We mould plastic components and assemble them in our own hall, and we want to sell a finished appliance: a robot vacuum cleaner for homes with hard floors, low carpets and pets.
Our charging dock already exists, and the robot has to work with it.

1. Volume is 300,000 a year. Our largest moulding press closes with 400 tonnes. Assembly is by hand with screwdrivers.
2. It passes under furniture 100 mm off the floor, and turns round in a dead end 400 mm wide.
3. It weighs no more than 4.5 kg, and one hand can carry it.
4. It cleans at 0.3 m/s and crosses door sills 15 mm high.
5. Each pass cleans a path at least 150 mm wide. Toward room corners it gathers dirt from 30 mm beyond its own body.
6. Wound-up hair can be removed without tools.
7. It holds 0.5 litre or 0.2 kg of dirt, and is emptied without tools.
8. It is rated 30 W at 14.4 V and runs 75 minutes on a charge.
9. It recharges within 4 hours on our dock, which gives 20.5 V and 1.25 A through two sprung contacts. These stand 86 mm apart, 42 mm behind the robot's front edge and 10 mm above the floor. The dock sends left and right infrared beams at 38 kHz.
10. It never drives over a drop of 50 mm or more.
11. It slows before furniture, and notices a touch of 5 N.
12. It covers a lit floor in an orderly path, and resumes after charging.
13. A service desk can change a drive unit or the sweeping unit with one screwdriver in ten minutes.

**Design reasoning**

**Under the sofa and out of the dead end**

The dead end settles the outline. A square-fronted body reaches corners better, but its front corners must stay inside a 400 mm circle when it turns. If the front stands as far from the centre as the sides, that leaves it 283 mm wide, with about a quarter less floor area than the round body I arrive at. A round body turns in its own footprint, so I make it round, 353 mm across at the skirt. A side brush takes over the corners.

Height decides how it finds its way. The domed top reaches 84 mm. A rotating rangefinder needs about 20 mm more, which breaks the 100 mm limit. A camera under a sloping window in the control panel adds nothing. It needs light, which the brief grants. The highest point is the small infrared turret on the bumper, at 91 mm.

With 3.9 kg of robot and 0.2 kg of dirt I design for 40 N.

**Wheels that swing about their motors**

Two driven wheels stand on the body's diameter, with a caster ahead, so the robot turns about its centre. On its rim the tyre measures 73 mm. Its top is then 2.5 mm under the inner top, so there is no room for a much larger wheel.

A motor on the wheel's axis would reach inward to x = 89 mm, while the cleaning head fills the middle out to 106 mm. I put the motor 55.5 mm ahead instead, inside the sleeve on which the arm pivots. The motor then only turns on the spot while the wheel drops 30 mm. The closed gear case is the arm.

Three stages of 12 to 48 teeth give 64:1. The motor takes 12 V × 0.9 A = 10.8 W. At about 60% efficiency and 9,500 rpm that is 6.5 mN·m, and through the gears, with 14% lost, 0.36 N·m. The rated 0.35 N·m pushes with 0.35 / 0.0365 = 9.6 N at each tyre, 19 N in all. Carpet drag of a quarter of the weight needs 10 N. Cleaning speed is 78 rpm at the wheel, and the motor could give 148.

A tension spring pulls each wheel down. Its 1 mm wire gives 0.72 N/mm, and 26 mm of stretch gives 19 N. Acting 26 mm above the pivot, it presses the tyre down with 19 × 26 / 55.5 = 9 N when the wheel is pushed home, and with less as it drops. A switch reports a wheel that has dropped, and all drives stop.

The gears are acetal. The last pinion is profile-shifted and meshes over 4.8 mm. At the 0.67 N·m peak its teeth carry 0.67 / 0.0168 = 40 N, about 39 MPa at the root, where acetal yields at about 65; wear is to be tested. The cases are glass-filled nylon, which holds the gear pins stiffly.

**From the floor to the bin**

A bristle roller combs carpet well but winds up hair. I use two soft rollers of thermoplastic elastomer, 170 mm long, turning against each other with 1 mm between their vanes. One motor drives both at 6.7:1, and an extra gear reverses the rear one. A guard held by two finger latches swings down, and the rollers lift out.

A rigidly mounted head would either miss the floor or take weight off the wheels on carpet. Mine hangs on four trailing links and moves 6 mm up and 4 mm down. A silicone bellows closes the air path behind it. Ribbed runners carry the head once the vanes have given 0.3 mm, and their noses slope at 45 degrees to ride up sills.

The fan could sit in the chassis, but then air crosses the bin's joint twice. In the bin it needs one foam-sealed inlet and two electrical contacts. The price is that the bin cannot be rinsed. The bin slides out at the rear after a press on its release.

**Stairs, sills and chair legs**

Six infrared sensors look down from 22 mm and see floor up to 50 mm away, so they report a drop of more than 28 mm. The front pair lies 24 mm ahead of the trailing caster's contact. Stopping from 0.3 m/s in that distance takes 0.3² / (2 × 0.024) = 1.9 m/s², before any reaction time.

The bumper moves 5 mm against two sprung levers. Each spring gives 4.1 N at rest, which the lever turns into 4.1 × 18 / 48 = 1.5 N at the bumper. The levers hold their switches pressed at rest and release them on a touch. The springs absorb only about 0.02 J, the robot's energy at 0.1 m/s, so infrared pairs behind a dark band must slow it first.

**Moulds, leads and the order of building**

At this volume the rigid plastic pieces are injection moulded, and that asks for draft, even walls and few slides. The chassis is the largest: π × 162² mm² at 35 MPa needs about 290 tonnes. Shells and structure are PC-ABS, and the control panel, windows and the bin's tub and doors are polycarbonate. Contacts are stamped brass, and the foam seals are die-cut.

Motors, sensors, battery and screws are bought. The battery lies across the robot between caster and head, where its weight helps to load the caster.

Wheel, head and brush modules are built aside. Sensors, boards and all board leads go into the open chassis. Inner top, panel, corner guards and bumper follow. Then the robot is turned over and the modules drop in, mating through keyed floating connectors with 3 A poles. The wheel bridges are limited to 1.7 A. Bottom plate, brush, battery and door close it; the faceplate and the bin come last.

**Against the brief**

- **Volume and press:** the press is met, at about 290 of 400 tonnes. The volume isn't shown: moulding and assembly times are still to be worked out. Screwdrivers alone won't do, because pins are pressed in, and duct, guard latches and fan cover are welded by ultrasound. Can your hall do both?
- **Height and turning:** met, at 91 mm and 353 mm. Only the side brush's soft arms and bristles reach further.
- **Mass:** met by estimate at 3.9 kg, to be weighed. A folding handle in the top serves one hand.
- **Speed:** met; 0.3 m/s is about half of what the motor allows.
- **Sills:** open, and to be tested. The bumper's underside is a ramp from 16.7 down to 14.8 mm, so it rides up a 15 mm sill. With the caster on top, the belly ahead of the head clears only 10 + 15 × 40 / 132 = 14.5 mm and scrapes. Once the caster drops behind a narrow sill, it has only its 10 mm. The belly must be raised there, or its drag worked out and added to the push. A wheel carrying half the robot needs 20 N × 29.5 mm = 0.59 N·m. Limited to 1.4 A, the motors would give only 0.55, so the wheel bridges allow 1.7 A, for 0.55 × 1.7 / 1.4 = 0.67 N·m. The sill also passes 7 mm under the front floor sensors. Sensors rated from 15 mm might take it for a drop, so these read from 5 mm. Torque needs grip as well: on the sill's edge plain friction would take a coefficient of 29.5 / (36.5 − 15) = 1.4, so the test must show that the tyres' lugs hook over it. If 2.2 mm of lug doesn't, they must be deeper.
- **Path and corners:** the path is met, at 170 mm. The reach is met on the right, where the side brush turns, at 38 mm; on the left there is none, so the robot has to keep walls on its right. The last 35 mm of a square corner stays unswept.
- **Hair:** met for the rollers, which come out by hand; missed at the caster, whose wheel stays on a pressed pin, and at the side brush and the drive wheels, which are held by screws. The side brush must snap on, and the caster's wheel must pull out of its housing by hand, together with its axle. Both catches are still to be worked out. Pushing the brush on lifts its gear by 1 mm, but its hub strikes the case's bearing after 0.3 mm, too soon for a catch to close; the hub needs room to follow, and the catch a pull that a hand can manage. At the caster, lips beside the axle in the present housing are too short to give. The drive wheels cannot slide off inside their wells: may the service desk clear those?
- **Dirt:** about 0.57 litre by estimate, to be tested. It empties without tools. A full load 110 mm behind the axle cancels the battery's moment ahead of it (200 g × 110 against 290 g × 70), so the moments of all pieces must be summed, and the balance needs a test too.
- **Running time:** to be tested. 14.4 V × 3.0 Ah = 43.2 Wh, which at 30 W is 1.44 hours, or 86 minutes. Cells of 2.6 Ah, which are the same size, would give 75 minutes with nothing in hand. Fan, rollers and side brush take 25 W at their ratings, and carpet drag 10 × 0.3 / (0.6 × 0.86) = 6 W, so carpet will shorten the run. That exceeds the rated 30 W even without the electronics: the controller must throttle fan or rollers there.
- **Dock:** contacts and receivers match; the pads lie 86 mm apart, 42 mm behind the front edge and 9.8 mm up. At 1 A, charging takes 3 hours plus the taper, within 4 hours by estimate; the taper is still to be timed.
- **Drops:** the range meets 50 mm; stopping is to be tested.
- **Touch:** about 3.6 N from the springs when a push from straight ahead trips the switches; friction, pushes from the side, and slowing before furniture are to be tested.
- **Orderly path:** the camera and floor tracker provide for it. The path and resuming after charging both rest on software, which is still to be worked out; to be tested.
- **Service:** all screws on the way are cross-head. A wheel module takes eight and the head nine, because the side brush, battery door and bottom plate come off first; a snap-on brush would save one. The time is to be tested.

One more weak spot is mine: the gear cases keep hair and dust out with close gaps alone, without rubbing seals. A run in hair and dust must prove the gaps before release, or the axles need felt rings.

The model that follows has neither the side brush's catch nor the caster's snap seats yet. Both hold up its release, and so does the belly's clearance over sills, because they serve points of your brief. The drive wheels wait for your answer.

design.py (build123d, millimetres) builds the pieces and their assembly, and ends with product, the parts list, where each made piece names the folder of its shop programs. Its other words: bodies: what moves as one, the first standing still; joins: how the copies of a body hold; joints: a tree, each at 0 in the pose drawn; lifted: off the floor for this move; flexible: thin and springy; stops: copies that meet at the end of a range; loops: pins that close a linkage; couples: gears, screws, belts and cables; followers: pushed along until they touch; rolls: how it runs on the floor; springs: their two ends; cables: drawn only; order: each copy with the way it comes from, and how far; show: about six seconds of the product at work; along: threaded on before the wire is fixed; bends: pressed aside as the other moves; limbs: a latch, tab or flap that bends as part of its piece; yearly: how many are made in a year; spec: the ratings, loads, sizes and flows of such a product; drives: what moves each axis; tools: tool points with their payload. Part 1 of 5:

FILE: design.py
"""+y is forward, +x its right side; housings are built about its centre on the floor."""

import math
from functools import cache

from build123d import *


SIDES = (1, -1)  # right, left
WALL, SKIN, DRAFT = 2.2, 2.7, 0.6
SLOPE = math.tan(math.radians(0.5))  # of ribs and bosses
ACROSS, ALONG = Plane.YZ, Plane.XZ  # sketches in (y, z) at a height x, and in (x, z) at a height -y


def bearing(r, angle):
    """The place at a radius, so many degrees to the right of straight ahead."""
    return r * math.sin(math.radians(angle)), r * math.cos(math.radians(angle))


def step(start, length, angle):
    return start[0] + length * math.cos(math.radians(angle)), start[1] + length * math.sin(math.radians(angle))


def heading(a, b):
    return math.degrees(math.atan2(b[1] - a[1], b[0] - a[0]))


def apex(a, from_a, b, from_b):
    """The place at given distances from two others, left of the line from a to b."""
    span = math.dist(a, b)
    return step(a, from_a, heading(a, b) + math.degrees(math.acos((from_a**2 + span**2 - from_b**2) / (2 * from_a * span))))


def both(*places):
    """Places on the right, then their mirror images."""
    return [(s * p[0], *p[1:]) for s in SIDES for p in places]


def either(*angles):
    return [s * a for s in SIDES for a in angles]


# Thread-forming screws: diameter, pilot hole, clearance hole, boss
SMALL, SMALL_PILOT, SMALL_CLEAR, SMALL_BOSS = 2.2, 1.7, 2.4, 4.8
LARGE, LARGE_PILOT, LARGE_CLEAR, LARGE_BOSS = 2.9, 2.3, 3.2, 6.4
TINY, TINY_PILOT = 1.8, 1.4

# Knurled steel pins of 2 and 3 mm: the holes that they are pressed into; polycarbonate bears less
SMALL_SEAT, LARGE_SEAT, CLEAR_SEAT = 1.98, 2.98, 1.99
LEAD_IN = 0.3  # chamfer of pins, bores and seats

# Skin
HEIGHT = 91
RIM_R, RIM_TOP, RIM_LIP = 155, 83.6, 77.7
RIM_CREST, RIM_EDGE = (168, 82.2), (173, 76.5)  # radius and height of the chamfer's two edges
BAND_TOP, BAND_LOW, BAND_T, BAND_END = (173.3, 74), (174.2, 44), 2.2, 6  # the dark window
SKIRT = (176.4, 20)
SIDE_TOP, SIDE_WAIST, SIDE_FOOT = (173.2, 67.5), (173.5, 48), (175.8, 22.6)
BUMPER_END, BUMPER_GAP, BUMPER_TRAVEL = ((155, 6), (173, -4)), 8, 5
RELEASE_END, RELEASE_GAP, RELEASE_LOW, RELEASE_TRAVEL = ((39, -150), (48, -166)), 2.6, 70.5, 3
FACE_R, FACE_CROWN, FACE_SAG, FACE_T = 148, 85.3, 5.3, 2.5
PANEL_W, PANEL_REAR, PANEL_FRONT, PANEL_CORNER, PANEL_CROWN, PANEL_SAG = 66, -65, 91.5, 46, 84, 4.5
COVE_W, COVE_DEEP, COVE_FRONT = 11, 1.2, 105.5
SCOOP_Y, SCOOP_W, SCOOP_TILT = -140, 30, 18
BUTTON_Y, BUTTON_X, MAIN_BUTTON_D, SMALL_BUTTON_D, BUTTON_TOP, BUTTON_SEAT, BUTTON_TRAVEL, BUTTON_PLAY = 58, 36, 35, 14, 83.6, 80.4, 0.25, 0.4
WINDOW_W, WINDOW_L, WINDOW_T, WINDOW_AT, WINDOW_TILT = 48, 37, 1.2, (0, -30.5, 79.2), 7.5
HANDLE_W, HANDLE_REAR, HANDLE_PIVOT, HANDLE_CHEEK, HANDLE_LOW, HANDLE_SWING = 63.5, 107.5, (126, 73), 4, 69.5, 80
TURRET_Y, TURRET_D, TURRET_NECK, TURRET_SEAT = 157, 17, 87.6, 76.2
HANDLE_STOP_X, HANDLE_HEEL, HANDLE_STOP_R = 25, 3, (12, 18)  # raised, the ribs under its nose bear on two stops so far from the pivot
LAMPS = [(0, 83), (-33, 83)]  # battery and radio
TURRET_SCREWS = both((13, 161))
GRILLE_X, GRILLE_LOW, GRILLE_PITCH, GRILLE_SLOT, GRILLE_SLOTS = (-114, -68), 30, 3, 1.7, 8
BELLY, BELLY_R, BELLY_KNEE = 10, 139, (165, 19.2)  # flat within this radius, then rising to the side
STRIP_R, STRIP_LOW, STRIP_TOP, STRIP_SCREW_R, STRIP_SEAT = 164.5, 14.8, 17, 170.8, 18.2
STRIP_NOSE, STRIP_RAMP = (175.6, 16.7), 15  # from here its underside falls at this angle, and lifts the front onto a sill
STRIP_SCREWS = [bearing(STRIP_SCREW_R, a) for a in either(7, 21, 44, 66, 88)]

# Chassis and inner top
FLOOR, HULL_R, SHELL, RIB = 21, 162.2, 3, 1.4
FLOOR_TOP = FLOOR + SHELL
ROOF, WHEEL_ROOF, BIN_ROOF = 62.5, 72.3, 68.3  # undersides
DECK, DECK_TOP, DECK_R, DECK_SEAT = 75, 77.5, 160, 76.7
BAY_W, BAY_FRONT, BAY_REAR, WHEEL_BAY_REAR, WHEEL_BAY_FRONT = 107.2, 46.3, -58, -41.5, 73.3
BATTERY_W, BATTERY_REAR, BATTERY_FRONT, BATTERY_LOW, BATTERY_TOP = 70.3, 48.8, 92, 13.5, 58
DECK_SCREWS = both((92, -45), (92, 0), (92, 44), (64, 86), (45, -72), (90, -78), (25, -105))
POCKET_SCREWS, POCKET_FLOOR, DECK_POST = both((30, 113)), 66, (0, -66)
GUARD_SCREWS, GUARD_TOWERS, GUARD_SEAT = [bearing(163.6, a) for a in (142, 158)], [bearing(165.4, a) for a in (99, 126)], 73.5
FACE_HOOKS, FACE_CATCH, PANEL_HOOKS = either(47, 120), 71, (-5, 72)
BUMPER_PEGS, BUMPER_PEG_D, BUMPER_SWAY = both((158, 24)), 4, 2.6
CLIFF_R, CLIFF_BEARINGS, CLIFF_H = 160.9, either(14, 66, 113), 11
EYE_R, EYE_BEARINGS, EYE_LOW, EYE_Z = 160.7, either(13, 26, 52), 59.5, 64
DOCK_EYE_W, DOCK_EYE_LOW, DOCK_EYE_Z, TURRET_GAP_LOW = 18, 56, 62, 70
LEVER_PIVOT, LEVER_TIP, LEVER_TIP_D, LEVER_Z, LEVER_W, LEVER_POST = (55, 136), (103, 131), 6, 28.5, 5, 31.8
LEVER_SPRING_Y, LEVER_SPRING_L, LEVER_SWITCH_Y = 118, 14, 121.5
SWITCH_T, SWITCH_PITCH, SWITCH_LEGS, SWITCH_HINGE, SWITCH_REACH, SWITCH_LIFT, SWITCH_BLADE = 5.8, 6.5, 5.08, (-5.4, 5.3), 10.8, 25, 0.3  # long-travel lever switch
BUMP_PRESSED, DROP_PRESSED = 8, 7.4  # its lever's tip over its holes; it switches at 9 +- 0.3 and bottoms at 5.8
BUMP_STROKE, DROP_STROKE = [round(SWITCH_LIFT - math.degrees(math.asin((tip - SWITCH_HINGE[1] - SWITCH_BLADE / 2) / SWITCH_REACH)), 1) for tip in (BUMP_PRESSED, DROP_PRESSED)]
LEVER_SWITCH_X, LEVER_SPRING_X = LEVER_PIVOT[0] + LEVER_W / 2 + BUMP_PRESSED, LEVER_PIVOT[0] - LEVER_W / 2 - LEVER_SPRING_L
LEVER_SWITCH_SCREWS = both((LEVER_SWITCH_X, LEVER_SWITCH_Y - SWITCH_PITCH / 2))
LATCH_RIB_Y, LATCH_RIB_LOW = -136, 72.8

# Underside
CASTER_Y, CASTER_WELL, CASTER_ROOF, CASTER_BOSS, CASTER_TOP, CASTER_D, CASTER_W, CASTER_TRAIL, CASTER_SEAT, STEM_D = 137, 45, 33, 31.5, 44, 25, 18, 5, 27, 5
PAD_AT, PAD_W, PAD_L, PAD_T, PAD_Z = (43, 134.5), 15, 19, 0.4, 9.8
PAD_LEG, PAD_EAR, PAD_TAB, PAD_TAB_W = 11, (2, 2.8), 16, 4  # the ears stand so far out and are so high
TRACKER_AT, TRACKER_D, TRACKER_SEAT = (-86, 109), 24, 28
TRACKER_SCREWS = [step(TRACKER_AT, 16.5, a) for a in (38, 218)]
SPEAKER_AT, SPEAKER_D = (-116, 89), 20
PIPS, LABEL_DEEP = [(0, 41), *both((117, -62), (80.5, 53))], 0.3
DOOR_SCREWS, PLATE_SCREWS, SCREW_SEAT, DOOR_BOSS = both((57, 105)), both((127, -47)), 12.6, 14.6
DOOR_REAR, DOOR_TABS = 45, either(58)

# Gears: module and teeth
FINE, COARSE, PINION, SPUR, WHEEL_W, PINION_W, PIN_D = 0.6, 0.7, 12, 48, 3, 4.4, 2
SHIFT, COARSE_W = 0.3, 4.8  # the coarse pinion's profile shift, and the face over which it meshes
FINE_SPAN, COARSE_SPAN = FINE * (PINION + SPUR) / 2, COARSE * ((PINION + SPUR) / 2 + SHIFT)
PINION_BORE = 3.6  # deep; the shaft's end stops the press
MOTOR_D, MOTOR_L, MOTOR_SHAFT, MOTOR_SCREW, TAB_L = 27.7, 37.8, 2.3, 8, 5  # size 385; the 365 and the 395 differ in length only
MOTOR_WALL = 1.4  # under the heads of its screws, which then enter 2.6 of the 3 mm that it allows

# Wheel module, places in (y, z)
WHEEL_D, TYRE_X, TYRE_W, TYRE_LUGS, TYRE_STRETCH, RIM_D, WHEEL_DROP = 72, 110.5, 15.5, 16, 1, 61, 30  # on its rim the tyre grows to 73
AXLE = (0, WHEEL_D / 2)
ARM_L = 55.5
ARM_PIVOT = (ARM_L, AXLE[1])
ARM_SWING = round(math.degrees(math.asin(WHEEL_DROP / ARM_L)))
SECOND_AT = step(AXLE, COARSE_SPAN, -12)
FIRST_AT = apex(SECOND_AT, FINE_SPAN, ARM_PIVOT, FINE_SPAN)
CASE_X, CASE_T, CASE_LID, GEAR_PLAY = 127, 1.8, 140.8, 0.3
THRUST_PLAY = 0.1  # on the bosses that keep overlapping gears' faces apart
FIRST_X = CASE_X + CASE_T + GEAR_PLAY
SECOND_X = FIRST_X + WHEEL_W + GEAR_PLAY
CASE_SCREWS, CASE_BOSS = [(19.5, 52.6), (47.5, 23.2), (-21, 36)], CASE_X + CASE_T + 2.6
FENDER_R, FENDER_T, FENDER_ENDS = 38.2, 1.5, (-57, -36)
HOUSING_X, HOUSING_T, HOUSING_END, SLEEVE_X, SLEEVE_D, RING_D, HUB_X, HUB_END, HEX_AF = 106.5, 1.8, 141, 100, 31.2, 35, 114.4, 119.6, 8
BUSH_D, BUSH_L = 14, 10  # a sintered bush for the 10 mm axle
BUSH_END, CASE_BORE = HUB_END + 0.4 + BUSH_L, 10.3
PIVOT_DRAFT = 0.55  # of the arm's sleeve and of the ring that it turns in
PIVOT_PLAY = 0.4  # on the diameter; the sleeve swells in damp air
HORN, SPRING_POST, SPRING_X, POST_D = (ARM_L, 62), (-35.5, 62), 135.2, 5
LUG_R, DROP_SWITCH_X, DROP_LEADS, EAR_T, POST_END_X = 20, 118.5, (52, 58.2), 2, 139.7
DROP_SWITCH = step(step(ARM_PIVOT, LUG_R + POST_D / 2 + DROP_PRESSED, 90 + ARM_SWING), 4.6, ARM_SWING)  # its lever's tip lies where the lug ends up
DROP_SWITCH_HOLES = [step(DROP_SWITCH, s * SWITCH_PITCH / 2, ARM_SWING) for s in SIDES]
KEEPER, KEEPER_X = step(ARM_PIVOT, 20.3, 55), CASE_X + CASE_T + 0.2
RETAINERS = [(KEEPER_X, KEEPER), (POST_END_X, SPRING_POST)]  # screws whose flanges keep the arm in and the spring's rear hook on
MODULE_SCREWS = [(115, -48), (139, -48), (84, 80)]

# Cleaning head, places in (y, z)
ROLLER_D, ROLLER_L, ROLLER_X, ROLLER_BORE, VANES, VANE_TWIST, AXLE_D = 30, 170, -2.5, 22.4, 6, 50, 6
FRONT_ROLLER, REAR_ROLLER = (1.5, ROLLER_D / 2), (-29.5, ROLLER_D / 2)
SPOKE_PLACES, DRIVE_AF = (-40, 0, 40), 6.4
DASH_L, DASH_PITCH, DASHES = 6, 12.4, 6  # between two vanes, from the middle to each end
HOOD_R, HOOD_T, HOOD_LOW, HOOD_LEFT, HOOD_RIGHT, HOOD_CORNER = 16.2, 2, 7, -96.2, 89, 14
HOOD_TOP, HOOD_REAR = FRONT_ROLLER[1] + HOOD_R + HOOD_T, REAR_ROLLER[0] - HOOD_R - HOOD_T
DUCT_W, DUCT_TOP, DUCT_SILL, DUCT_END, PORT = 52, 52.5, -32, -43.5, (-50, 50, 35, 50.5)
BELLOWS_T, BELLOWS_FOLD, BELLOWS_FLANGE = 1.1, 2.6, 3
DIRT_AT, BIN_BEAM, BIN_EYE_D = (0, -17.5), (-36, 41), 3
IDLER, REVERSER, SOCKET_GEAR = 37, 30, 20  # teeth
HEAD_MOTOR, HEAD_MOTOR_L = (18, 43), 47
HEAD_FIRST = step(HEAD_MOTOR, FINE_SPAN, 188)
IDLER_AT = apex(FRONT_ROLLER, COARSE * (SOCKET_GEAR + IDLER) / 2, HEAD_FIRST, COARSE * ((PINION + IDLER) / 2 + SHIFT))
REVERSER_AT = apex(REAR_ROLLER, COARSE * (SOCKET_GEAR + REVERSER) / 2, IDLER_AT, COARSE * (IDLER + REVERSER) / 2)
BOX_T = 1.6
BOX_FIRST_X = HOOD_RIGHT + BOX_T + GEAR_PLAY
BOX_SECOND_X, BOX_LID = BOX_FIRST_X + WHEEL_W + GEAR_PLAY, BOX_FIRST_X + WHEEL_W + COARSE_W + 2 * GEAR_PLAY
BOX_MOUNTS, BOX_SCREWS, SPIGOT_D, SPIGOT_END = [(-14, 10), (13, 15), (-31, 48)], [(24.5, 48.5), (-40, 16.5)], 4.4, 93
SOCKET_D, STUB_D, STUB_L = 11, 5, 3
BOX_SUNK = 1.8  # the lid's upper screw, which passes a link as the head goes into its frame
LINK_L, LINK_TILT, LINK_X, LINK_T, LINK_PINS, HEAD_RISE, HEAD_FALL = 18, 15, 101.2, 2.3, [(10, 26.5), (-22, 49)], 6, 4  # the links trail downward, so a push from ahead lifts the head
LINK_STUDS = [step(at, LINK_L, LINK_TILT) for at in LINK_PINS]
FRAME_W, FRAME_FRONT, FRAME_REAR, FRAME_LOW, FRAME_EAR = 106.3, 37, -57.5, 13.5, 52
FRAME_FRONT_SCREWS, FRAME_REAR_SCREWS, HEAD_SPRING = both((60, 41.3)), both((80, -51.5)), (-72, -14)
GRID_LOW, GRID_TOP, GRID_HINGE, GRID_KNUCKLE_R, GRID_RIB_LOW, GRID_CATCH = 4.5, 6.7, (25, 9.6), 2.8, 3.1, 9
LATCH_AT, LATCH_W, LATCH_T, LATCH_TOP, LATCH_BARB = (67, -51.2), 5.6, 1.4, 22, 1.4
RUNNER_X, RUNNER_LOW, RUNNER_TOP, RUNNER_REAR, RUNNER_NOSE = (92, 103.5), 0.3, 3.5, -42, 14.2  # the vanes give 0.3, and then the runners carry the head

# Side brush
BRUSH_AT, BRUSH_R, BRUSH_GEAR, BRUSH_PHASE, BRUSH_LID, BRUSH_HUB_D = (113, 93), 68, 45, 100, 30.6, 25
BRUSH_FIRST = step(BRUSH_AT, FINE * (PINION + BRUSH_GEAR) / 2, 165)
BRUSH_MOTOR, BRUSH_MOTOR_TURN, BRUSH_MOTOR_SCREW = step(BRUSH_FIRST, FINE_SPAN, 125), 35, 8.5
BRUSH_LID_SCREWS, BRUSH_EARS, BRUSH_PLUG, BRUSH_GEAR_W = [(105.6, 114.2), (102, 80.2)], [(76, 91), (127.5, 79.3)], (67, 104), 3.7
BRUSH_LEAD_ROOM = (4, 11)  # in the bottom plate
BRUSH_LEADS = step(BRUSH_MOTOR, 14.5, 165)
TUFT = [(39, 4.45, 2, 2), (45, 3.45, 2, 2), (56, 1.7, 5, 1.6), (BRUSH_R, 0.6, 8.4, 1.2)]  # radius, height, width and thickness

# Bin
BIN_W, BIN_FRONT, BIN_KNEE, BIN_FLARE, BIN_TOP, BIN_PULL = 106.2, -59, -106, -42, 67.5, 125
BIN_RIM = BIN_TOP - WALL
BIN_SCREWS, BIN_SEAT = both((99.5, -78), (103, -124), (56, -151.5)), 62.5
BIN_HINGE, KNUCKLE_D = (-60.7, 12.4), 4.6
RAIL_ENDS, RAIL_LOW = (-103, -67), 18.5
LEDGE_ENDS, LEDGE_WEB, LEDGE_TOP, LEDGE_T, LEDGE_LEAD = (-97, -89), BIN_W + 3.8, RAIL_LOW - 0.1, 2, (1.5, 1)  # the chassis carries each rail on a ledge
ROOM_R, ROOM_LEFT, ROOM_T, POST_NICHE, CATCH_NICHE = 168, -49.5, 1.8, 10.6, (12.8, 3.2)  # the debris room's walls
TRAY, TRAY_LOW, TRAY_FLOOR, SUMP_X, SUMP_FLOOR = (-60, 82, -128, -82), 54, 56, -31.5, 52  # the air well is deeper over the filter
FILTER, FILTER_SEAT, FILTER_HINGE, FILTER_CATCH = (-16, 74, -123, -87), 51, (-21, 65.3), (92, (TRAY[2] + TRAY[3]) / 2, 54)
CATCH_W, CATCH_T, CATCH_BARB, CATCH_EAR_W = 8, 1.2, 1, 24  # of the filter door
LID_T, LID_SEAL_W, LID_SEAL_T, LID_SEAL_SQUEEZED = 2, 2.6, 2, 1.4  # the filter door and its seal
LID_LOW, LID_TOP, LID_EDGE = FILTER_HINGE[1] - LID_T / 2, FILTER_HINGE[1] + LID_T / 2, FILTER_HINGE[0] - LID_T / 2 - 0.2
LID_OPENING, LID_SEAT = (FILTER_HINGE[0] + 1.6, *TRAY[1:]), LID_LOW - LID_SEAL_SQUEEZED
FILTER_GASKET_T, FILTER_GASKET_SQUEEZED = 3, 2
SEAL, SEAL_W, SEAL_T, SEAL_SQUEEZED, SEAL_LAND = (-51, 94, 20.3, 56.5), 5, 3, 2.1, BIN_HINGE[0] - 3.2  # of the debris door
# the seats of the door's seal and of the inlet's gasket lean with the draft of what they press on
SEAL_SEAT = Pos(0, SEAL_LAND + SEAL_SQUEEZED, BELLY) * Rot(90.5, 0, 0) * Pos(0, -BELLY, 0)
GASKET_SEAT = Pos(0, FRAME_REAR - SEAL_SQUEEZED, FRAME_LOW) * Rot(90 - DRAFT, 0, 0) * Pos(0, -FRAME_LOW, 0)
TONGUE_LOW, TONGUE_T, TONGUE_BARB = 64.9, 1.1, -72.7
FAN_AT, FAN_D, FAN_EYE, FAN_SEAT, FAN_LOW, FAN_FLOOR, FAN_BLADES, FAN_MOTOR_L, FAN_SHAFT_L = (-68, -108), 54, 43, 50.5, 43, 44.8, 11, 32.6, 7.5
FAN_BRIM = FAN_FLOOR - FAN_SEAT + 0.6  # of the impeller, under the motor's face
FAN_SCREWS = [step(FAN_AT, 37, a) for a in (90, 150, 315)]
BIN_CONTACTS, CONTACT_FLANGE = [(-88, -66), (-77, -66)], 1.2
RELEASE_POSTS, RELEASE_SPRING, RELEASE_SEAT, POST_END = both((26, -160)), (0, -162), 79.5, 48

# Boards
BOARD_Z, BOARD_T, FILM_T, SCREEN_T, CAMERA_Z, CAMERA_T = 67.5, 1.6, 0.5, 1, 71.1, 1
BOARD_OUTLINE = [(84, -47, 3), (84, 68, 3), (56, 68, 3), (56, 86, 3)]
SHEET_OUTLINE = [BOARD_OUTLINE[0], (84, 49, 3), (74, 49, 3), (74, 68, 3), *BOARD_OUTLINE[2:]]
CAMERA_OUTLINE, CAMERA_PLUG, ANTENNA_END = (-34, 34, -47, -13), (0, -20), -54
CAMERA_SCREWS, BOARD_SCREWS = [(-29, -30), (29, -22)], [*both((76, -40), (76, 4), (18, 45), (67, 62)), (-8, 80)]
HEAD_PLUG, WHEEL_PLUGS, CLIFF_LEADS, TERMINAL_AT, CAMERA_AT = (26, 14), both((79.5, 58.5)), both((134, 75)), (0, 66), (0, -30)
PLUG_HOLE, PLUG_WINDOW, PLUG_PITCH = (12, 6.3), (13.6, 9), 2
CAMERA_POLES = [(k - 2.5, y) for y in either(1.4) for k in range(6)]
TERMINAL_LEAVES, WHEEL_BRIDGE, ROLLER_BRIDGE, BRUSH_BRIDGE = either(3.8, 11.4), (62, 47), (44, 12), (44, 30)
DRIVERS = [*both(WHEEL_BRIDGE), ROLLER_BRIDGE, BRUSH_BRIDGE]
SOCKETS = {"dock": ((-21, 80), 90), "turret": ((12, 81), 90), "homing": ((26, 81), 90), "brush": ((50, 66), 0), "tracker": ((-52, 64), 180), "fan": ((-58, -41), -90)}  # place, way out
SOCKETS |= {f"{hand} {name}": ((s * x, y), 90 - s * way) for s, hand in zip(SIDES, ("right", "left")) for name, x, y, way in (("front", 45, 81, 0), ("bay", 79, 32, 90), ("rear", 79, -22, 90))}
BOARD_TOP, SCREEN_Z, SHEET_HOLE = BOARD_Z + BOARD_T, BOARD_Z - FILM_T - SCREEN_T, 5
CONNECTORS = [*[(at, 90) for at in WHEEL_PLUGS], (HEAD_PLUG, 0)]  # place and turn of the modules' plugs


# Sketches


def disc(d, at=(0, 0)):
    with BuildSketch() as sketch:
        with Locations(at):
            Circle(d / 2)
    return sketch.sketch


def poly(*corners):
    """A polygon; a third number rounds that corner."""
    with BuildSketch() as sketch:
        Polygon(*[c[:2] for c in corners], align=None)
        for c in corners:
            if len(c) > 2 and c[2]:
                fillet(sketch.vertices().sort_by_distance((*c[:2], 0))[0], c[2])
    return sketch.sketch


def rect(x0, x1, y0, y1, r=0):
    return poly((x0, y0, r), (x1, y0, r), (x1, y1, r), (x0, y1, r))


def tile(at, w, h, r=0):
    return rect(at[0] - w / 2, at[0] + w / 2, at[1] - h / 2, at[1] + h / 2, r)


def mirrored(*corners):
    """A polygon from the corners of its right half."""
    return poly(*corners, *[(-c[0], *c[1:]) for c in reversed(corners)])


def hexagon(across_flats, sides=6):
    with BuildSketch() as sketch:
        RegularPolygon(across_flats / 2, sides, major_radius=False)
    return sketch.sketch


def contour(*points):
    """A closed outline of lines; a point in a list of its own is passed on an arc."""
    points = [*points, points[0]]
    with BuildSketch() as sketch:
        with BuildLine():
            for k, (a, b) in enumerate(zip(points, points[1:])):
                if isinstance(b, list):
                    ThreePointArc(a, b[0], points[k + 2])
                elif not isinstance(a, list):
                    Line(a, b)
        make_face()
    return sketch.sketch


def sector(r0, r1, a0, a1):
    middle = (a0 + a1) / 2
    return contour(bearing(r0, a0), bearing(r1, a0), [bearing(r1, middle)], bearing(r1, a1), bearing(r0, a1), [bearing(r0, middle)])


def wrapped(*rounds, grow=0):
    """The outline of a band drawn round circles (place, radius), which are listed counter-clockwise."""
    rounds, points = [(at, r + grow) for at, r in rounds], []
    sides = [heading(a, b) - math.degrees(math.acos((p - q) / math.dist(a, b))) for (a, p), (b, q) in zip(rounds, rounds[1:] + rounds[:1])]
    for (at, r), start, end in zip(rounds, sides[-1:] + sides[:-1], sides):
        points += [step(at, r, start), [step(at, r, start + (end - start) % 360 / 2)], step(at, r, end)]
    return contour(*points)


def bar(a, b, w):
    return wrapped((a, w / 2), (b, w / 2))


def facing(r, angle, z=0):
    """The place at a bearing, with its y pointing outward."""
    return Location((*bearing(r, angle), z), -angle)


@cache
def teeth(module, count, shift=0):
    """An involute spur gear of 20 degrees with a tooth on +x; each tooth is thinned by a tenth of the module. A shifted pinion has full round roots."""
    pitch, involute, pressure = module * count / 2, lambda a: math.degrees(math.tan(a) - a), math.radians(20)
    base, root, tip = pitch * math.cos(pressure), pitch - (1.25 - shift) * module, pitch + (1 + shift) * module
    half = lambda r: math.degrees((math.pi / 2 - 0.1 + 2 * shift * math.tan(pressure)) / count) + involute(pressure) - involute(math.acos(min(base / r, 1)))
    points = []
    for k in range(count):
        at = lambda r, side: step((0, 0), r, 360 * k / count + side * half(r))
        flank = lambda side: [*[at(root, side)] * (not shift), *[at(base, side)] * (base > root + 0.15), [at(pitch + shift * module, side)], at(tip, side)]
        points += flank(-1) + flank(1)[::-1] + [[step((0, 0), root, 360 * (k + 0.5) / count)]] * bool(shift)
    return contour(*points)


def meshed(at, count, mate_at, mate_count, mate_turn):
    """The turn of a gear whose teeth lie in the gaps of its mate."""
    line = heading(mate_at, at)
    return line + 180 + 180 / count - (mate_turn - line) * mate_count / count


# Features


def drawn(sketch, z0, z1, draft=DRAFT, on=Plane.XY):
    """A sketch at z0, extruded to z1 with its sides leaning in by the draft."""
    solids = [Solid.extrude(Pos(0, 0, z0) * face, (0, 0, z1 - z0)) for face in sketch.faces()]
    if draft:
        neutral = Plane((0, 0, z0), z_dir=(0, 0, z1 - z0))
        solids = [s.draft([f for f in s.faces() if abs(f.normal_at().Z) < 0.5], neutral, draft) for s in solids]
    return Compound([on.location * s for s in solids])


def pad(sketches, z0, z1, draft=DRAFT, on=Plane.XY, mode=Mode.ADD):
    add([solid for sketch in (sketches if isinstance(sketches, list) else [sketches]) for solid in drawn(sketch, z0, z1, draft, on).solids()], mode=mode)


def pocket(sketches, z0, z1, draft=DRAFT, on=Plane.XY):
    pad(sketches, z0, z1, draft, on, Mode.SUBTRACT)


def trim(sketch, draft=0, at=0):
    """Cuts the piece to an outline, which holds at that height and narrows upward by the draft."""
    block = Solid.extrude(Pos(0, 0, -100) * sketch.face(), (0, 0, 200))
    add(block.draft([f for f in block.faces() if abs(f.normal_at().Z) < 0.5], Plane.XY.offset(at), draft) if draft else block, mode=Mode.INTERSECT)


def bosses(places, d, root, top, on=Plane.XY):
    """Round bosses, d across at their tops."""
    pad([disc(d, at) for at in places], top, root, -0.5, on)


def holes(places, d, mouth, end, on=Plane.XY):
    pocket([disc(d, at) for at in places], mouth, end, 0, on)


def pilots(places, d, mouth, end, on=Plane.XY):
    """Cored holes for thread-forming screws."""
    pocket([disc(d + 0.1, at) for at in places], mouth, end, 0.5, on)


def lead_ins(places, d, mouth, way, on=Plane.XY, size=LEAD_IN):
    """Chamfers the mouths of bores that run from there up (1) or down (-1) the plane's axis."""
    add([on.location * Solid.make_cone(d / 2 + size, d / 2 - 0.2, size + 0.2, Plane((*at, mouth), z_dir=(0, 0, way))) for at in places], mode=Mode.SUBTRACT)


def spun(*points, at=(0, 0)):
    """A profile in (radius, height), revolved about z; the seam lies at the rear."""
    return Location((*at, 0), -90) * Solid.revolve(Plane.XZ * contour(*points).face(), 360, Axis.Z)


def turn(*points, at=(0, 0), mode=Mode.ADD):
    add(spun(*points, at=at), mode=mode)


def left_hand(piece):
    with BuildPart() as left:
        add(mirror(piece, Plane.YZ, mode=Mode.PRIVATE))
    return left.part


# Skin


def dome(r, crown=FACE_CROWN, sag=FACE_SAG):
    return crown - sag * (r / FACE_R) ** 2


def under_dome(crown=FACE_CROWN, sag=FACE_SAG, low=60):
    """All that lies under a domed face."""
    return spun((0, low), (170, low), (170, dome(170, crown, sag)), [(85, dome(85, crown, sag))], (0, crown))


def panel_outline(grow=0, front=PANEL_FRONT):
    return mirrored((PANEL_W + grow, PANEL_REAR - grow, PANEL_CORNER + grow), (PANEL_W + grow, front))


def cove_ring(grow, front, corner, height):
    """An outline of the cove round the panel, at height(radius)."""
    w, rear, r = PANEL_W + grow, PANEL_REAR - grow, PANEL_CORNER + grow
    edges = mirrored((w, rear, r), (w, front, corner)).wire().order_edges()
    first = min(range(len(edges)), key=lambda k: edges[k].center().Y)
    spots = [[edge @ (k / 4) for k in range(5)] for edge in edges[first:] + edges[:first]]
    return Wire([Edge.make_spline([Vector(p.X, p.Y, height(p.length)) for p in row], parameters=list(range(5))) for row in spots])


@cache
def make_faceplate():
    scoop = Plane((0, SCOOP_Y, dome(SCOOP_Y) - 0.6)).rotated((SCOOP_TILT, 0, 0))
    with BuildPart() as plate:
        turn((0, FACE_CROWN), [(74, dome(74))], (FACE_R - 1, dome(FACE_R - 1)), (FACE_R, 79.2), (FACE_R, DECK_TOP), (FACE_R - 3, DECK_TOP), [(74, dome(74) - FACE_T)], (0, FACE_CROWN - FACE_T))
        # the cove that falls toward the panel
        rings = [(-1, 96, 1, lambda r: 70), (-1, 96, 1, lambda r: dome(r) - COVE_DEEP), (COVE_W - 3, COVE_FRONT - 3, 5, lambda r: dome(r) - 0.85), (COVE_W + 0.3, COVE_FRONT + 0.3, 8, lambda r: dome(r) + 0.1), (COVE_W + 0.3, COVE_FRONT + 0.3, 8, lambda r: 90)]
        add(Solid.make_loft([cove_ring(*ring) for ring in rings], ruled=True), mode=Mode.SUBTRACT)
        pocket(panel_outline(0.3, 160), 60, 90, 0)
        # the thumb scoop in front of the bin release
        add(drawn(mirrored((SCOOP_W + 8, -10), (SCOOP_W, 0)), -1.9, 0.5, 0, scoop) & drawn(disc(2 * FACE_R - 0.6), 70, 78.6, 0))
        pocket(mirrored((SCOOP_W + 14, -14), (SCOOP_W - 1, 0, 8)), 0, 6, -25, scoop)
        # snap hooks
        hook = poly((FACE_R - 1.6, DECK_TOP + 0.5), (FACE_R - 1.4, 68.8), (FACE_R - 0.5, 68.8), (FACE_R + 0.5, FACE_CATCH - 0.5), (FACE_R + 0.5, FACE_CATCH - 0.05), (FACE_R - 0.1, FACE_CATCH - 0.05), (FACE_R - 0.1, DECK_TOP + 0.5))
        add([facing(0, a) * drawn(hook, -4, 4, 0, ACROSS) for a in FACE_HOOKS])
    return plate.part


WINDOW_PLANE = Plane(WINDOW_AT).rotated((-WINDOW_TILT, 0, 0))


def camera_recess():
    """The faceted dish in front of and beside the camera window."""
    floor = WINDOW_PLANE * rect(-26.5, 26.5, -21, 22.5, 4).wire()
    ledge = Plane((0, -26, 81.7)).rotated((-2.8, 0, 0)) * rect(-33, 33, -30, 31, 5).wire()
    brim = Pos(0, 0, 84.2) * mirrored((40, -60, 8), (65, 35, 3)).wire()
    return floor, ledge, brim


@cache
def make_control_panel():
    dish = Solid.make_loft([cornered(ring) for ring in camera_recess()], ruled=True)
    top = under_dome(PANEL_CROWN, PANEL_SAG)
    with BuildPart() as panel:
        add(top - under_dome(PANEL_CROWN - 2, PANEL_SAG, 50))
        add(Pos(0, 0, -2.4) * dish)
        add(Solid.extrude(Face(Pos(0, 0, -2.4) * camera_recess()[2]), (0, 0, 1)))
        # seats for the buttons and feet on the inner top
        pad([disc(MAIN_BUTTON_D + 7, (0, BUTTON_Y)), *[disc(SMALL_BUTTON_D + 7, at) for at in both((BUTTON_X, BUTTON_Y))]], BUTTON_SEAT, 82.4, 0)
        pad([tile(at, 1.6, 10) for at in both((61, 30), (50, 84), (46, -42))], DECK_TOP, 82.4, -DRAFT)
        add(top, mode=Mode.INTERSECT)
        trim(panel_outline())
        add(dish, mode=Mode.SUBTRACT)
        pocket(tile((0, 0), WINDOW_W + 0.3, WINDOW_L + 0.3, 4), -WINDOW_T, 0.5, -10, WINDOW_PLANE)
        pocket(tile(WINDOW_AT, WINDOW_W - 6, WINDOW_L - 6, 3), 70, 82, 0)
        for at, d, bezel in [((0, BUTTON_Y), MAIN_BUTTON_D, 1.8), *[(at, SMALL_BUTTON_D, 0.4) for at in both((BUTTON_X, BUTTON_Y))]]:
            turn((0, 78), (d / 2 + 0.3, 78), (d / 2 + 0.3, 82.2), (d / 2 + 0.3 + 2 * bezel, 84.4), (0, 84.4), at=at, mode=Mode.SUBTRACT)
        # snap hooks
        hook = [(PANEL_W - 1.3, 81.6), (PANEL_W - 1.2, DECK - 2), (PANEL_W - 0.4, DECK - 2), (PANEL_W + 0.5, DECK - 0.5), (PANEL_W + 0.5, DECK - 0.05), (PANEL_W - 0.05, DECK - 0.05), (PANEL_W - 0.05, 81.6)]
        for y in PANEL_HOOKS:
            pad([poly(*[(s * x, z) for x, z in hook]) for s in SIDES], -y - 3, -y + 3, 0, ALONG)
    return panel.part


def cornered(ring):
    """The same outline, beginning with its rear edge."""
    edges = ring.order_edges()
    first = min(range(len(edges)), key=lambda k: edges[k].center().Y)
    return Wire(edges[first:] + edges[:first])


@cache
def make_camera_window():
    with BuildPart() as window:
        pad(tile((0, 0), WINDOW_W, WINDOW_L, 4), -WINDOW_T, 0, 0)
    return window.part


def button(d):
    """A cap with a flange under the panel and a stem on its switch; the top is at z = 0."""
    seat, stem = BUTTON_SEAT - BUTTON_PLAY - BUTTON_TOP, BOARD_TOP + 5 - BUTTON_TOP
    with BuildPart() as cap:
        turn((0, 0), (d / 2 - 0.5, 0), (d / 2, -0.5), (d / 2, seat), (d / 2 + 1.8, seat), (d / 2 + 1.8, seat - 1.4), (d / 2 - 1.4, seat - 1.4), (d / 2 - 1.5, -1.8), (1.5, -1.8), (1.3, stem), (0, stem))
        # a blade that lands on the switch's body and takes a hard press
        pad(tile((0, 0), 6.2, 1.3), -1.7, stem - 1.05)
        pocket(tile((0, 0), 4.2, 3), stem - 2, stem, 0)
    return cap.part


@cache
def make_main_button():
    return button(MAIN_BUTTON_D)


@cache
def make_small_button():
    return button(SMALL_BUTTON_D)


@cache
def make_handle():
    outline = (disc(2 * FACE_R - 1) & rect(-HANDLE_W, HANDLE_W, HANDLE_REAR, 160)) - disc(22.6, (0, TURRET_Y - BUMPER_TRAVEL))
    with BuildPart() as handle:
        pad(outline, HANDLE_LOW, 90)
        add(under_dome(), mode=Mode.INTERSECT)
        # hollow beneath, between the cheeks and ahead of the grip
        inner = HANDLE_W - HANDLE_CHEEK
        add(drawn(rect(-inner, inner, HANDLE_REAR + 3.2, 160), 60, 90) & under_dome(FACE_CROWN - 2.8, low=50), mode=Mode.SUBTRACT)
        pocket(rect(-inner + 1, inner - 1, 100, 115), 60, 75)
        # ribs that stiffen the nose and meet the stops
        add([drawn(rect(x - 1.2, x + 1.2, HANDLE_PIVOT[0] - 8, HANDLE_PIVOT[0] + HANDLE_STOP_R[1]), HANDLE_PIVOT[1] + HANDLE_HEEL, 90, -DRAFT) & under_dome(FACE_CROWN - 1) for x in either(HANDLE_STOP_X)])
        holes([HANDLE_PIVOT], LARGE_SEAT, -70, 70, ACROSS)
        for s in SIDES:
            lead_ins([HANDLE_PIVOT], LARGE_SEAT, s * HANDLE_W, -s, ACROSS)
    return handle.part


def rim_profile(outside, inside):
    """The rim's section, closed by the outer and inner faces of a wall."""
    return [(RIM_R, RIM_LIP), (RIM_R + 0.1, RIM_TOP - 0.5), (RIM_R + 0.6, RIM_TOP), RIM_CREST, RIM_EDGE, *outside, *inside, (RIM_CREST[0] - 1, RIM_CREST[1] - WALL), (RIM_R + 2, RIM_TOP - WALL), (RIM_R + 1.9, RIM_LIP)]


def beside(line, shift=(0, 0)):
    """A seam, run on past both of its ends."""
    a, b = [(x + shift[0], y + shift[1]) for x, y in line]
    return step(a, -15, heading(a, b)), step(b, 15, heading(a, b))


def ahead_of(seam):
    inner, outer = seam
    return mirrored(inner, outer, (outer[0], 200))


def rim_end_walls(sketch, low=RIM_LIP):
    """Walls that close the hollow of the rim at a seam."""
    add(drawn(sketch, RIM_TOP, low, 0.8) & spun((RIM_R + 1, 60), (171.8, 60), (171.8, RIM_EDGE[1]), (RIM_CREST[0] - 0.5, RIM_CREST[1] - 1), (RIM_R + 1, RIM_TOP - 1)))


def band_section(play=0):
    (r0, z0), (r1, z1) = BAND_LOW, BAND_TOP
    return [(r0 - BAND_T, z0 + play), (r0 + 2 * (not play), z0 + play), (r1 + 2 * (not play), z1 - play), (r1 - BAND_T, z1 - play)]


def eye_windows():
    """Openings behind the band, each with the way in which it is cored."""
    windows = [("+Y", drawn(tile((0, DOCK_EYE_Z), DOCK_EYE_W + 6, 10, 2), -165, -180, 0, ALONG))]
    for a in EYE_BEARINGS:
        x, y = bearing(170.3, a)
        if abs(a) < 45:
            windows.append(("+Y", drawn(tile((x, EYE_Z), 12, 10, 2), -y + 4.5, -y - 8, 0, ALONG)))
        else:
            windows.append(("+X" if a > 0 else "-X", drawn(tile((y, EYE_Z), 10, 10, 2), x * 0.955, x * 1.06, 0, ACROSS)))
    return windows


@cache
def make_bumper():
    outside = [BAND_TOP, BAND_LOW, [(174.9, 32)], SKIRT]
    inside = [(SKIRT[0] - WALL, SKIRT[1]), [(172.7, 32)], (172, 42), (170.4, 42), (169.4, RIM_EDGE[1])]
    with BuildPart() as bumper:
        turn(*rim_profile(outside, inside))
        rim_end_walls(ahead_of(beside(BUMPER_END, (0, -1))) - ahead_of(beside(BUMPER_END, (0, 2.4))) - rect(-150, 150, -50, 50))
        # screw ribs, flats for the levers and guide pegs
        room = spun((160, SKIRT[1]), (SKIRT[0] - 1, SKIRT[1]), (173, 44), (170.6, RIM_EDGE[1]), (167.5, 80.6), (160, 81.6))
        flat = LEVER_TIP[1] + LEVER_TIP_D / 2 + (LEVER_Z + 1.5 - SKIRT[1]) * SLOPE
        ribs = [disc(SMALL_BOSS, at) for at in STRIP_SCREWS] + [tile(at, 5, 8) for at in both((LEVER_TIP[0], flat + 4))]
        add([drawn(rib, SKIRT[1], 82, -0.5) & room for rib in ribs])
        bosses(BUMPER_PEGS, BUMPER_PEG_D, 81.6, DECK + 0.2)
        # seat of the turret
        turn((0, TURRET_SEAT), (10.7, TURRET_SEAT), (10.6, RIM_TOP - 0.4), (10, RIM_TOP + 0.3), (0, RIM_TOP + 0.3), at=(0, TURRET_Y))
        bosses(TURRET_SCREWS, SMALL_BOSS, 81.5, TURRET_SEAT)
        holes([(0, TURRET_Y)], TURRET_D + 0.3, 70, 90)
        pilots(TURRET_SCREWS, SMALL_PILOT, TURRET_SEAT, 81.7)
        pilots(STRIP_SCREWS, SMALL_PILOT, SKIRT[1], SKIRT[1] + 8)
        trim(ahead_of(beside(BUMPER_END)))
        add(spun(*band_section()) & drawn(rect(-200, 200, BAND_END, 200), 0, 90, 0), mode=Mode.SUBTRACT)
        add([window for _, window in eye_windows()], mode=Mode.SUBTRACT)
    return bumper.part


@cache
def make_window_band():
    """Black to the eye, it lets the proximity sensors' infrared through."""
    with BuildPart() as band:
        turn(*band_section(0.15))
        trim(rect(-200, 200, BAND_END + 0.2, 200))
    return band.part


@cache
def make_bumper_strip():
    heel = STRIP_NOSE[0] - (STRIP_NOSE[1] - STRIP_LOW) / math.tan(math.radians(STRIP_RAMP))
    outer = [(heel, STRIP_LOW), STRIP_NOSE, (SKIRT[0], SKIRT[1] - 0.6), SKIRT]
    with BuildPart() as strip:
        turn((STRIP_R, STRIP_LOW), *outer, (SKIRT[0] - 2, SKIRT[1]), (172.6, STRIP_TOP), (STRIP_R, STRIP_TOP))
        pad([disc(6.6, at) for at in STRIP_SCREWS], STRIP_TOP - 0.5, SKIRT[1])
        pocket([disc(4.7, at) for at in STRIP_SCREWS], STRIP_LOW, STRIP_SEAT)
        holes(STRIP_SCREWS, SMALL_CLEAR, STRIP_LOW, SKIRT[1])
        # notches under the front cliff sensors
        pocket([facing(CLIFF_R, a) * mirrored((17, 0), (12, 5.5)) for a in CLIFF_BEARINGS if abs(a) < 90], 10, 18, 0)
        trim(ahead_of(beside(BUMPER_END)))
    return strip.part


@cache
def make_turret_lens():
    """The bore's roof is the conical mirror; z = 0 seats under the bumper."""
    r, neck = TURRET_D / 2, TURRET_NECK - TURRET_SEAT
    ears = [(x, y - TURRET_Y) for x, y in TURRET_SCREWS]
    with BuildPart() as lens:
        pad([disc(TURRET_D + 3), *[bar((0, 0), at, 6) for at in ears]], -1.6, 0, 0)
        turn((0, 0), (r, 0), (r - 0.12, neck), (r - 1.18, neck), (r - 1.21, neck + 1.9), (r - 3, neck + 1.9), (0, neck - 1.2))
        turn((0, -2), (r - 1.5, -2), (r - 1.63, neck - 1.4), (r - 3.4, neck - 0.4), (0.8, neck - 3), (0, neck - 3), mode=Mode.SUBTRACT)
        holes(ears, SMALL_CLEAR, -2, 1)
    return lens.part


@cache
def make_turret_cap():
    r, high = TURRET_D / 2, HEIGHT - TURRET_NECK
    with BuildPart() as cap:
        turn((r - 1.14, 0), (r + 0.4, 0), (r + 0.35, high - 0.7), (r - 0.4, high), (0, high), (0, 2), (r - 1.17, 2))
    return cap.part


SIDE_OUTSIDE = [SIDE_TOP, SIDE_WAIST, [(174.2, 35)], SIDE_FOOT]
SIDE_INSIDE = [(SIDE_FOOT[0] - SKIN, SIDE_FOOT[1]), [(174.2 - SKIN, 35)], (SIDE_WAIST[0] - SKIN, SIDE_WAIST[1]), (SIDE_TOP[0] - SKIN, SIDE_TOP[1])]


def bin_outline(grow=0, front=BIN_FRONT):
    """The bin in plan, before its rear is rounded."""
    knee = (BIN_W + grow, BIN_KNEE + grow * math.tan(math.radians(90 + BIN_FLARE) / 2))
    far = step(knee, 60, BIN_FLARE)
    return mirrored((knee[0], front), knee, far, (far[0], -200))


@cache
def make_right_corner_guard():
    front, rear = beside(BUMPER_END, (0, -BUMPER_GAP)), beside(RELEASE_END, (RELEASE_GAP, 0))
    with BuildPart() as guard:
        turn(*rim_profile(SIDE_OUTSIDE, [*SIDE_INSIDE, (170.3, RIM_EDGE[1] - 1)]))
        rim_end_walls(poly(*beside(BUMPER_END, (0, 1 - BUMPER_GAP)), *beside(BUMPER_END, (0, -BUMPER_GAP - 2.4))[::-1]))
        rim_end_walls(poly(*beside(RELEASE_END, (RELEASE_GAP - 1, 0)), *beside(RELEASE_END, (RELEASE_GAP + 2.3, 0))[::-1]))
        bosses(GUARD_SCREWS + GUARD_TOWERS, LARGE_BOSS, 81.2, GUARD_SEAT)
        pilots(GUARD_SCREWS + GUARD_TOWERS, LARGE_PILOT, GUARD_SEAT, 81.2)
        trim(poly(*rear, (200, rear[1][1]), (200, front[1][1]), *front[::-1]), DRAFT, RIM_LIP)
        pocket(bin_outline(0.5), BIN_TOP + 0.8, 0, -DRAFT)
    return guard.part

@cache
def make_left_corner_guard():
    return left_hand(make_right_corner_guard())


def belly(r):
    return BELLY + (BELLY_KNEE[1] - BELLY) * max(r - BELLY_R, 0) / (BELLY_KNEE[0] - BELLY_R)


BELLY_OUTSIDE = [(0, BELLY), (BELLY_R, BELLY), BELLY_KNEE, (SIDE_FOOT[0] - 0.6, SIDE_FOOT[1] - WALL), (SIDE_FOOT[0], SIDE_FOOT[1] - 0.1)]


def under_belly():
    """All that lies under the middle of the belly's wall."""
    return spun((0, -5), (180, -5), (180, SIDE_FOOT[1] - 1), (BELLY_KNEE[0], BELLY_KNEE[1] + 1), (BELLY_R, BELLY + 1), (0, BELLY + 1))


def battery_door_outline(grow=0):
    return mirrored((73 + grow, DOOR_REAR - grow, 8), (73 + grow, 97, 3), (66 + grow, 101, 3), (66 + grow, 112 + grow, 6))


@cache
def make_bottom_plate():
    ledge = FLOOR - 0.2
    with BuildPart() as plate:
        turn(*BELLY_OUTSIDE, (168.6, SIDE_FOOT[1] - 0.1), (168.4, ledge), (158.5, ledge), (158, belly(158) + SKIN), (BELLY_R - 0.4, BELLY + SKIN), (0, BELLY + SKIN))
        pocket(ahead_of(beside(BUMPER_END, (0, -BUMPER_GAP))) - disc(2 * HULL_R - 0.4), 0, 30, 0)
        # the land round the caster, which runs up to the front as a ramp
        land = lambda up: poly((128, BELLY + up), (145, BELLY + up), (157, STRIP_TOP + up + 0.2), (128, STRIP_TOP + up + 0.2))
        add(drawn(land(0), -32, 32, 0, ACROSS) & drawn(rect(-30, 30, 120, 170), BELLY, FLOOR, -3) & under_belly())
        add(drawn(land(SKIN), -32, 32, 0, ACROSS) & drawn(rect(-27.6, 27.6, 120, 157), BELLY, FLOOR, -3), mode=Mode.SUBTRACT)
        # lips behind the feet of the corner guards, and collars under the charging pads' ears
        foot = SIDE_FOOT[0] - SKIN - 0.4
        pad([sector(foot - 1.6, foot, s * a0, s * a1) for s in SIDES for a0, a1 in ((102, 110), (116, 123))], SIDE_FOOT[1] - 0.2, SIDE_FOOT[1] + 2.4, 3)
        add([drawn(tile(at, PAD_W + 4.6, PAD_L + 4.4, 1), PAD_Z + PAD_LEG - PAD_EAR[1] - 0.1, BELLY, -0.5) - under_belly() for at in both(PAD_AT)])
        # seat of the battery door
        pad(battery_door_outline(2.2), BELLY + 1, BELLY + 2 * WALL, 0)
        pocket(battery_door_outline(0.3), 0, BELLY + WALL, 0)
        pocket([rect(-BATTERY_W, BATTERY_W, BATTERY_REAR, BATTERY_FRONT, 4), *[disc(9.6, at) for at in DOOR_SCREWS]], 0, 30, 0)
        pocket([rect(x - 5.3, x + 5.3, DOOR_REAR - 0.3, BATTERY_REAR + 1) for x in DOOR_TABS], 0, 30, 0)
        pocket([rect(x - 5.3, x + 5.3, DOOR_REAR - 4, DOOR_REAR) for x in DOOR_TABS], 30, BELLY + SKIN, 0)
        # the seat is cut away under the side brush's plug, where its leads turn
        pocket(tile((BRUSH_PLUG[0], BRUSH_PLUG[1] + 5), *BRUSH_LEAD_ROOM), FLOOR, BELLY + 2, 0)
        # screw wells, and pips; the middle one takes the sprue
        pad([disc(10, at) for at in PLATE_SCREWS], BELLY + 1, SCREW_SEAT + 2, 0)
        bosses(PLATE_SCREWS, LARGE_BOSS, SCREW_SEAT, FLOOR - EAR_T)
        holes(PLATE_SCREWS, 6.6, 0, SCREW_SEAT)
        holes(PLATE_SCREWS, LARGE_CLEAR, 0, FLOOR)
        pad([disc(6, at) for at in PIPS], BELLY + 0.1, BELLY - 0.8, 45)
        # two crescents behind the caster, the label's recess, the arrows beside the screws, and a groove from each rear cliff window
        pad([Pos(x, 113) * sector(6.6, 9.6, -55, 55) for x in either(26)], BELLY + 0.1, BELLY - 0.7, 40)
        pocket([rect(-118, -77, 63, 89, 3) & disc(2 * BELLY_R - 2), *[poly((s * 111.5, -45), (s * 115.5, -42.7), (s * 115.5, -47.3)) for s in SIDES]], 0, BELLY + LABEL_DEEP, 0)
        add([spun((163, 10), (174.6, 10), (174.6, SIDE_FOOT[1] - WALL + 0.2), (BELLY_KNEE[0], BELLY_KNEE[1] + LABEL_DEEP), (163, belly(163) + LABEL_DEEP)) & drawn(facing(169, a) * tile((0, 0), 1, 14), 0, 30, 0) for a in either(108)], mode=Mode.SUBTRACT)
        # the rails on which the bin slides, and stiffening ribs
        ribs = [rect(s * (BIN_W + 1.2), s * (BIN_W + 3.2), RAIL_ENDS[0] - 2, BIN_FRONT - 1) for s in SIDES]
        ribs += [rect(s * (BIN_W + 2), s * 150, y, y + RIB) for s in SIDES for y in (-72, -88)] + [tile((x, 128), RIB, 30) for x in either(60)] + [rect(s * 30, s * 78, 119, 119 + RIB) for s in SIDES]
        add([drawn(rib & disc(315), BELLY + 1, RAIL_LOW - 0.1, 0.5) - under_belly() for rib in ribs])
        pocket([rect(s * BIN_W, s * LEDGE_WEB, LEDGE_ENDS[0] - 0.4, LEDGE_ENDS[1] + 0.4) for s in SIDES], FLOOR, LEDGE_TOP - LEDGE_T - 0.3)  # for the chassis's ledges
        # openings: head and bin, wheels, caster, pads, side brush, floor tracker, cliff sensors
        well = [(TYRE_X - 1.5, -38, 2), (143, -38, 2), (149, 0, 60), (146, 58, 5), (126, 58, 2), (126, 49, 2), (TYRE_X - 1.5, 49, 2)]
        openings = [bin_outline(0.6, FRAME_FRONT + 0.4), *[poly(*[(s * x, y, r) for x, y, r in well]) for s in SIDES], disc(CASTER_WELL, (0, CASTER_Y))]
        openings += [*[tile(at, PAD_W + 0.8, PAD_L + 0.8, 0.5) for at in both(PAD_AT)], disc(28.6, BRUSH_AT), disc(TRACKER_D + 1, TRACKER_AT)]
        pocket(openings + [facing(CLIFF_R, a) * rect(-13, 13, -4.5, 3, 2.5) for a in CLIFF_BEARINGS], 0, 30, 0)
    return plate.part


@cache
def make_battery_door():
    tread = rect(-25, 25, 80, 109, 7)
    with BuildPart() as door:
        pad(battery_door_outline(), BELLY, BELLY + WALL, 0)
        pad([disc(9, at) for at in DOOR_SCREWS], BELLY + 1, DOOR_BOSS)
        holes(DOOR_SCREWS, 6.2, 0, SCREW_SEAT)
        holes(DOOR_SCREWS, LARGE_CLEAR, 0, FLOOR)
        # tabs that hook over the bottom plate, and ribs that carry the battery
        tab = poly((DOOR_REAR, BELLY + 1), (DOOR_REAR + 2.5, BELLY + 1), (DOOR_REAR + 2.5, 14.4), (DOOR_REAR - 3.4, 14.4), (DOOR_REAR - 3.4, BELLY + SKIN + 0.4), (DOOR_REAR - 2, BELLY + SKIN), (DOOR_REAR, BELLY + SKIN))
        for x in DOOR_TABS:
            pad(tab, x - 5, x + 5, 0, ACROSS)
        pad([tile((x, 70), 1.4, 36) for x in either(15, 50)], BELLY + 1, BATTERY_LOW, 0)
        # the diamond tread that meets the dock
        pad(tread, BELLY + 1, BELLY - 0.6, 0)
        diamonds = [Location((x * 4.4, 94.5 + y * 4.4), 45) * tile((0, 0), 4.6, 4.6) for x in range(-4, 5) for y in range(-2, 3) if (x + y) % 2 == 0]
        pad(diamonds, BELLY - 0.5, BELLY - 1.5, 15)
        pocket(tile((0, 94.5), 44, 1.4), BELLY - 2, BELLY - 0.3, 0)
        pocket(rect(-69, 69, DOOR_REAR + 4, 78, 6), 0, BELLY + LABEL_DEEP, 0)  # the label's recess
    return door.part


# Chassis and inner top


def brush_case_outline(grow=0):
    rounds = [(BRUSH_AT, 14.6), (BRUSH_LID_SCREWS[0], 1), (BRUSH_MOTOR, 11.5), (BRUSH_FIRST, 15.5), (BRUSH_LID_SCREWS[1], 1)]
    return wrapped(*rounds, grow=grow)


def cliff_outline(grow=0):
    """The cliff sensor's housing, whose grooved ends slide on the chassis wall."""
    w, d, groove = 16 + grow, 3.6 + grow, 13.8 + grow
    return mirrored((w, -d), (w, -2.2 + grow), (groove, -2.2 + grow), (groove, 0.9 - grow), (w, 0.9 - grow), (w, d))


def raised_bays():
    """The outsides of the bays."""
    w, front = BAY_W + SHELL, WHEEL_BAY_FRONT + SHELL
    pad(mirrored((w, BAY_REAR - SHELL), (w, front), (BATTERY_W + SHELL, front), (BATTERY_W + SHELL, BATTERY_FRONT + SHELL, 5)), FLOOR, ROOF + SHELL)
    pad([rect(s * (BAY_W - 3.4), s * 170, WHEEL_BAY_REAR - SHELL, front) & disc(2 * HULL_R) for s in SIDES], FLOOR, DECK)
    pad(bin_outline(1 + SHELL, BAY_REAR + 3.5) & disc(336), FLOOR, BIN_ROOF + SHELL)
    # ribs: beside the bin, on its roof, and from the battery to the caster and to the front wall
    pad([rect(s * (w - 1), s * 160, y, y + RIB + 0.6) & disc(2 * HULL_R - 2.6) for s in SIDES for y in (-76, -94)], FLOOR + 1, BIN_ROOF - 3, 0.5)
    pad([rect(-100, 100, y, y + RIB) for y in (-89, -118)] + [rect(x - RIB / 2, x + RIB / 2, -138, -89) for x in either(15, 60)], BIN_ROOF + 1, DECK - 0.2, 0.5)
    pad([tile((x, 108), RIB + 0.4, 30) for x in either(14)] + [bar((s * 22, 142), (s * 58, 149.5), RIB + 0.4) for s in SIDES], FLOOR + 1, CASTER_ROOF + 2, 0.5)


def hollow_bays():
    """Head and wheel motors, wheels, battery, bin and caster."""
    motors = BATTERY_W + 2.8
    pocket(mirrored((BAY_W, BAY_REAR - 5), (BAY_W, WHEEL_BAY_FRONT), (motors, WHEEL_BAY_FRONT), (motors, BAY_FRONT)), FLOOR, ROOF)
    pocket([rect(s * (BAY_W - 1.6), s * 170, WHEEL_BAY_REAR, WHEEL_BAY_FRONT) & disc(2 * HULL_R - 2 * SHELL) for s in SIDES], FLOOR, WHEEL_ROOF)
    pocket([rect(s * (TYRE_X - 2), s * (TYRE_X + TYRE_W + 2), -16, 16, 2) for s in SIDES], WHEEL_ROOF - 1, DECK, 0)  # over the tyres; the inner top covers them
    pocket([tile((65, HEAD_MOTOR[0]), 50, 17), rect(HOOD_RIGHT - 1, LINK_X + 1, -11, 12)], ROOF - 0.1, ROOF + 1.4, 0)  # the head rises into these
    pocket(rect(-BATTERY_W, BATTERY_W, BATTERY_REAR, BATTERY_FRONT, 3), FLOOR, ROOF)
    pocket(bin_outline(1, BAY_REAR + 0.8), FLOOR, BIN_ROOF)
    pocket(disc(CASTER_WELL, (0, CASTER_Y)), FLOOR, CASTER_ROOF)


def lever_seats():
    """For each bumper lever: its post, the seat of its spring, and the pad, peg and screw hole of its switch."""
    spring = LEVER_SPRING_X
    bosses(both(LEVER_PIVOT), 8.6, FLOOR + 1, LEVER_Z - 3.1)
    pad([disc(6, at) for at in both(LEVER_PIVOT)], FLOOR + 1, LEVER_POST, 0.5)
    pilots(both(LEVER_PIVOT), LARGE_PILOT, LEVER_POST, FLOOR_TOP)
    pad([rect(s * (spring - 1.8), s * (spring + 3), LEVER_SPRING_Y - 4.2, LEVER_SPRING_Y + 4.2) for s in SIDES], FLOOR + 1, LEVER_Z + 3.5, 0)
    pocket([rect(s * spring, s * (spring + 4), LEVER_SPRING_Y - 2.6, LEVER_SPRING_Y + 2.6) for s in SIDES], 40, LEVER_Z - 2.6, 0)
    seat = LEVER_Z - SWITCH_T / 2
    pad([tile(at, 4, 12) for at in both((LEVER_SWITCH_X, LEVER_SWITCH_Y))], FLOOR + 1, seat, 0)
    pad([disc(1.9, at) for at in both((LEVER_SWITCH_X, LEVER_SWITCH_Y + SWITCH_PITCH / 2))], FLOOR + 1, seat + 2.9, 0)
    holes(LEVER_SWITCH_SCREWS, TINY_PILOT, seat, FLOOR)


def rail_way(rear):
    """The room over both ledges, which opens toward that place behind them; a lead-in lifts the bin's rails on."""
    (start, end), (long, deep) = LEDGE_ENDS, LEDGE_LEAD
    side = poly((rear, FLOOR), (rear, LEDGE_TOP - deep), (start, LEDGE_TOP - deep), (start + long, LEDGE_TOP), (end, LEDGE_TOP + (end - start) * SLOPE), (end, FLOOR))
    return drawn(side, -HULL_R, HULL_R, 0, ACROSS) & drawn(rect(-LEDGE_WEB, LEDGE_WEB, 0, 2 * FLOOR), -end, -rear, -DRAFT, ALONG)
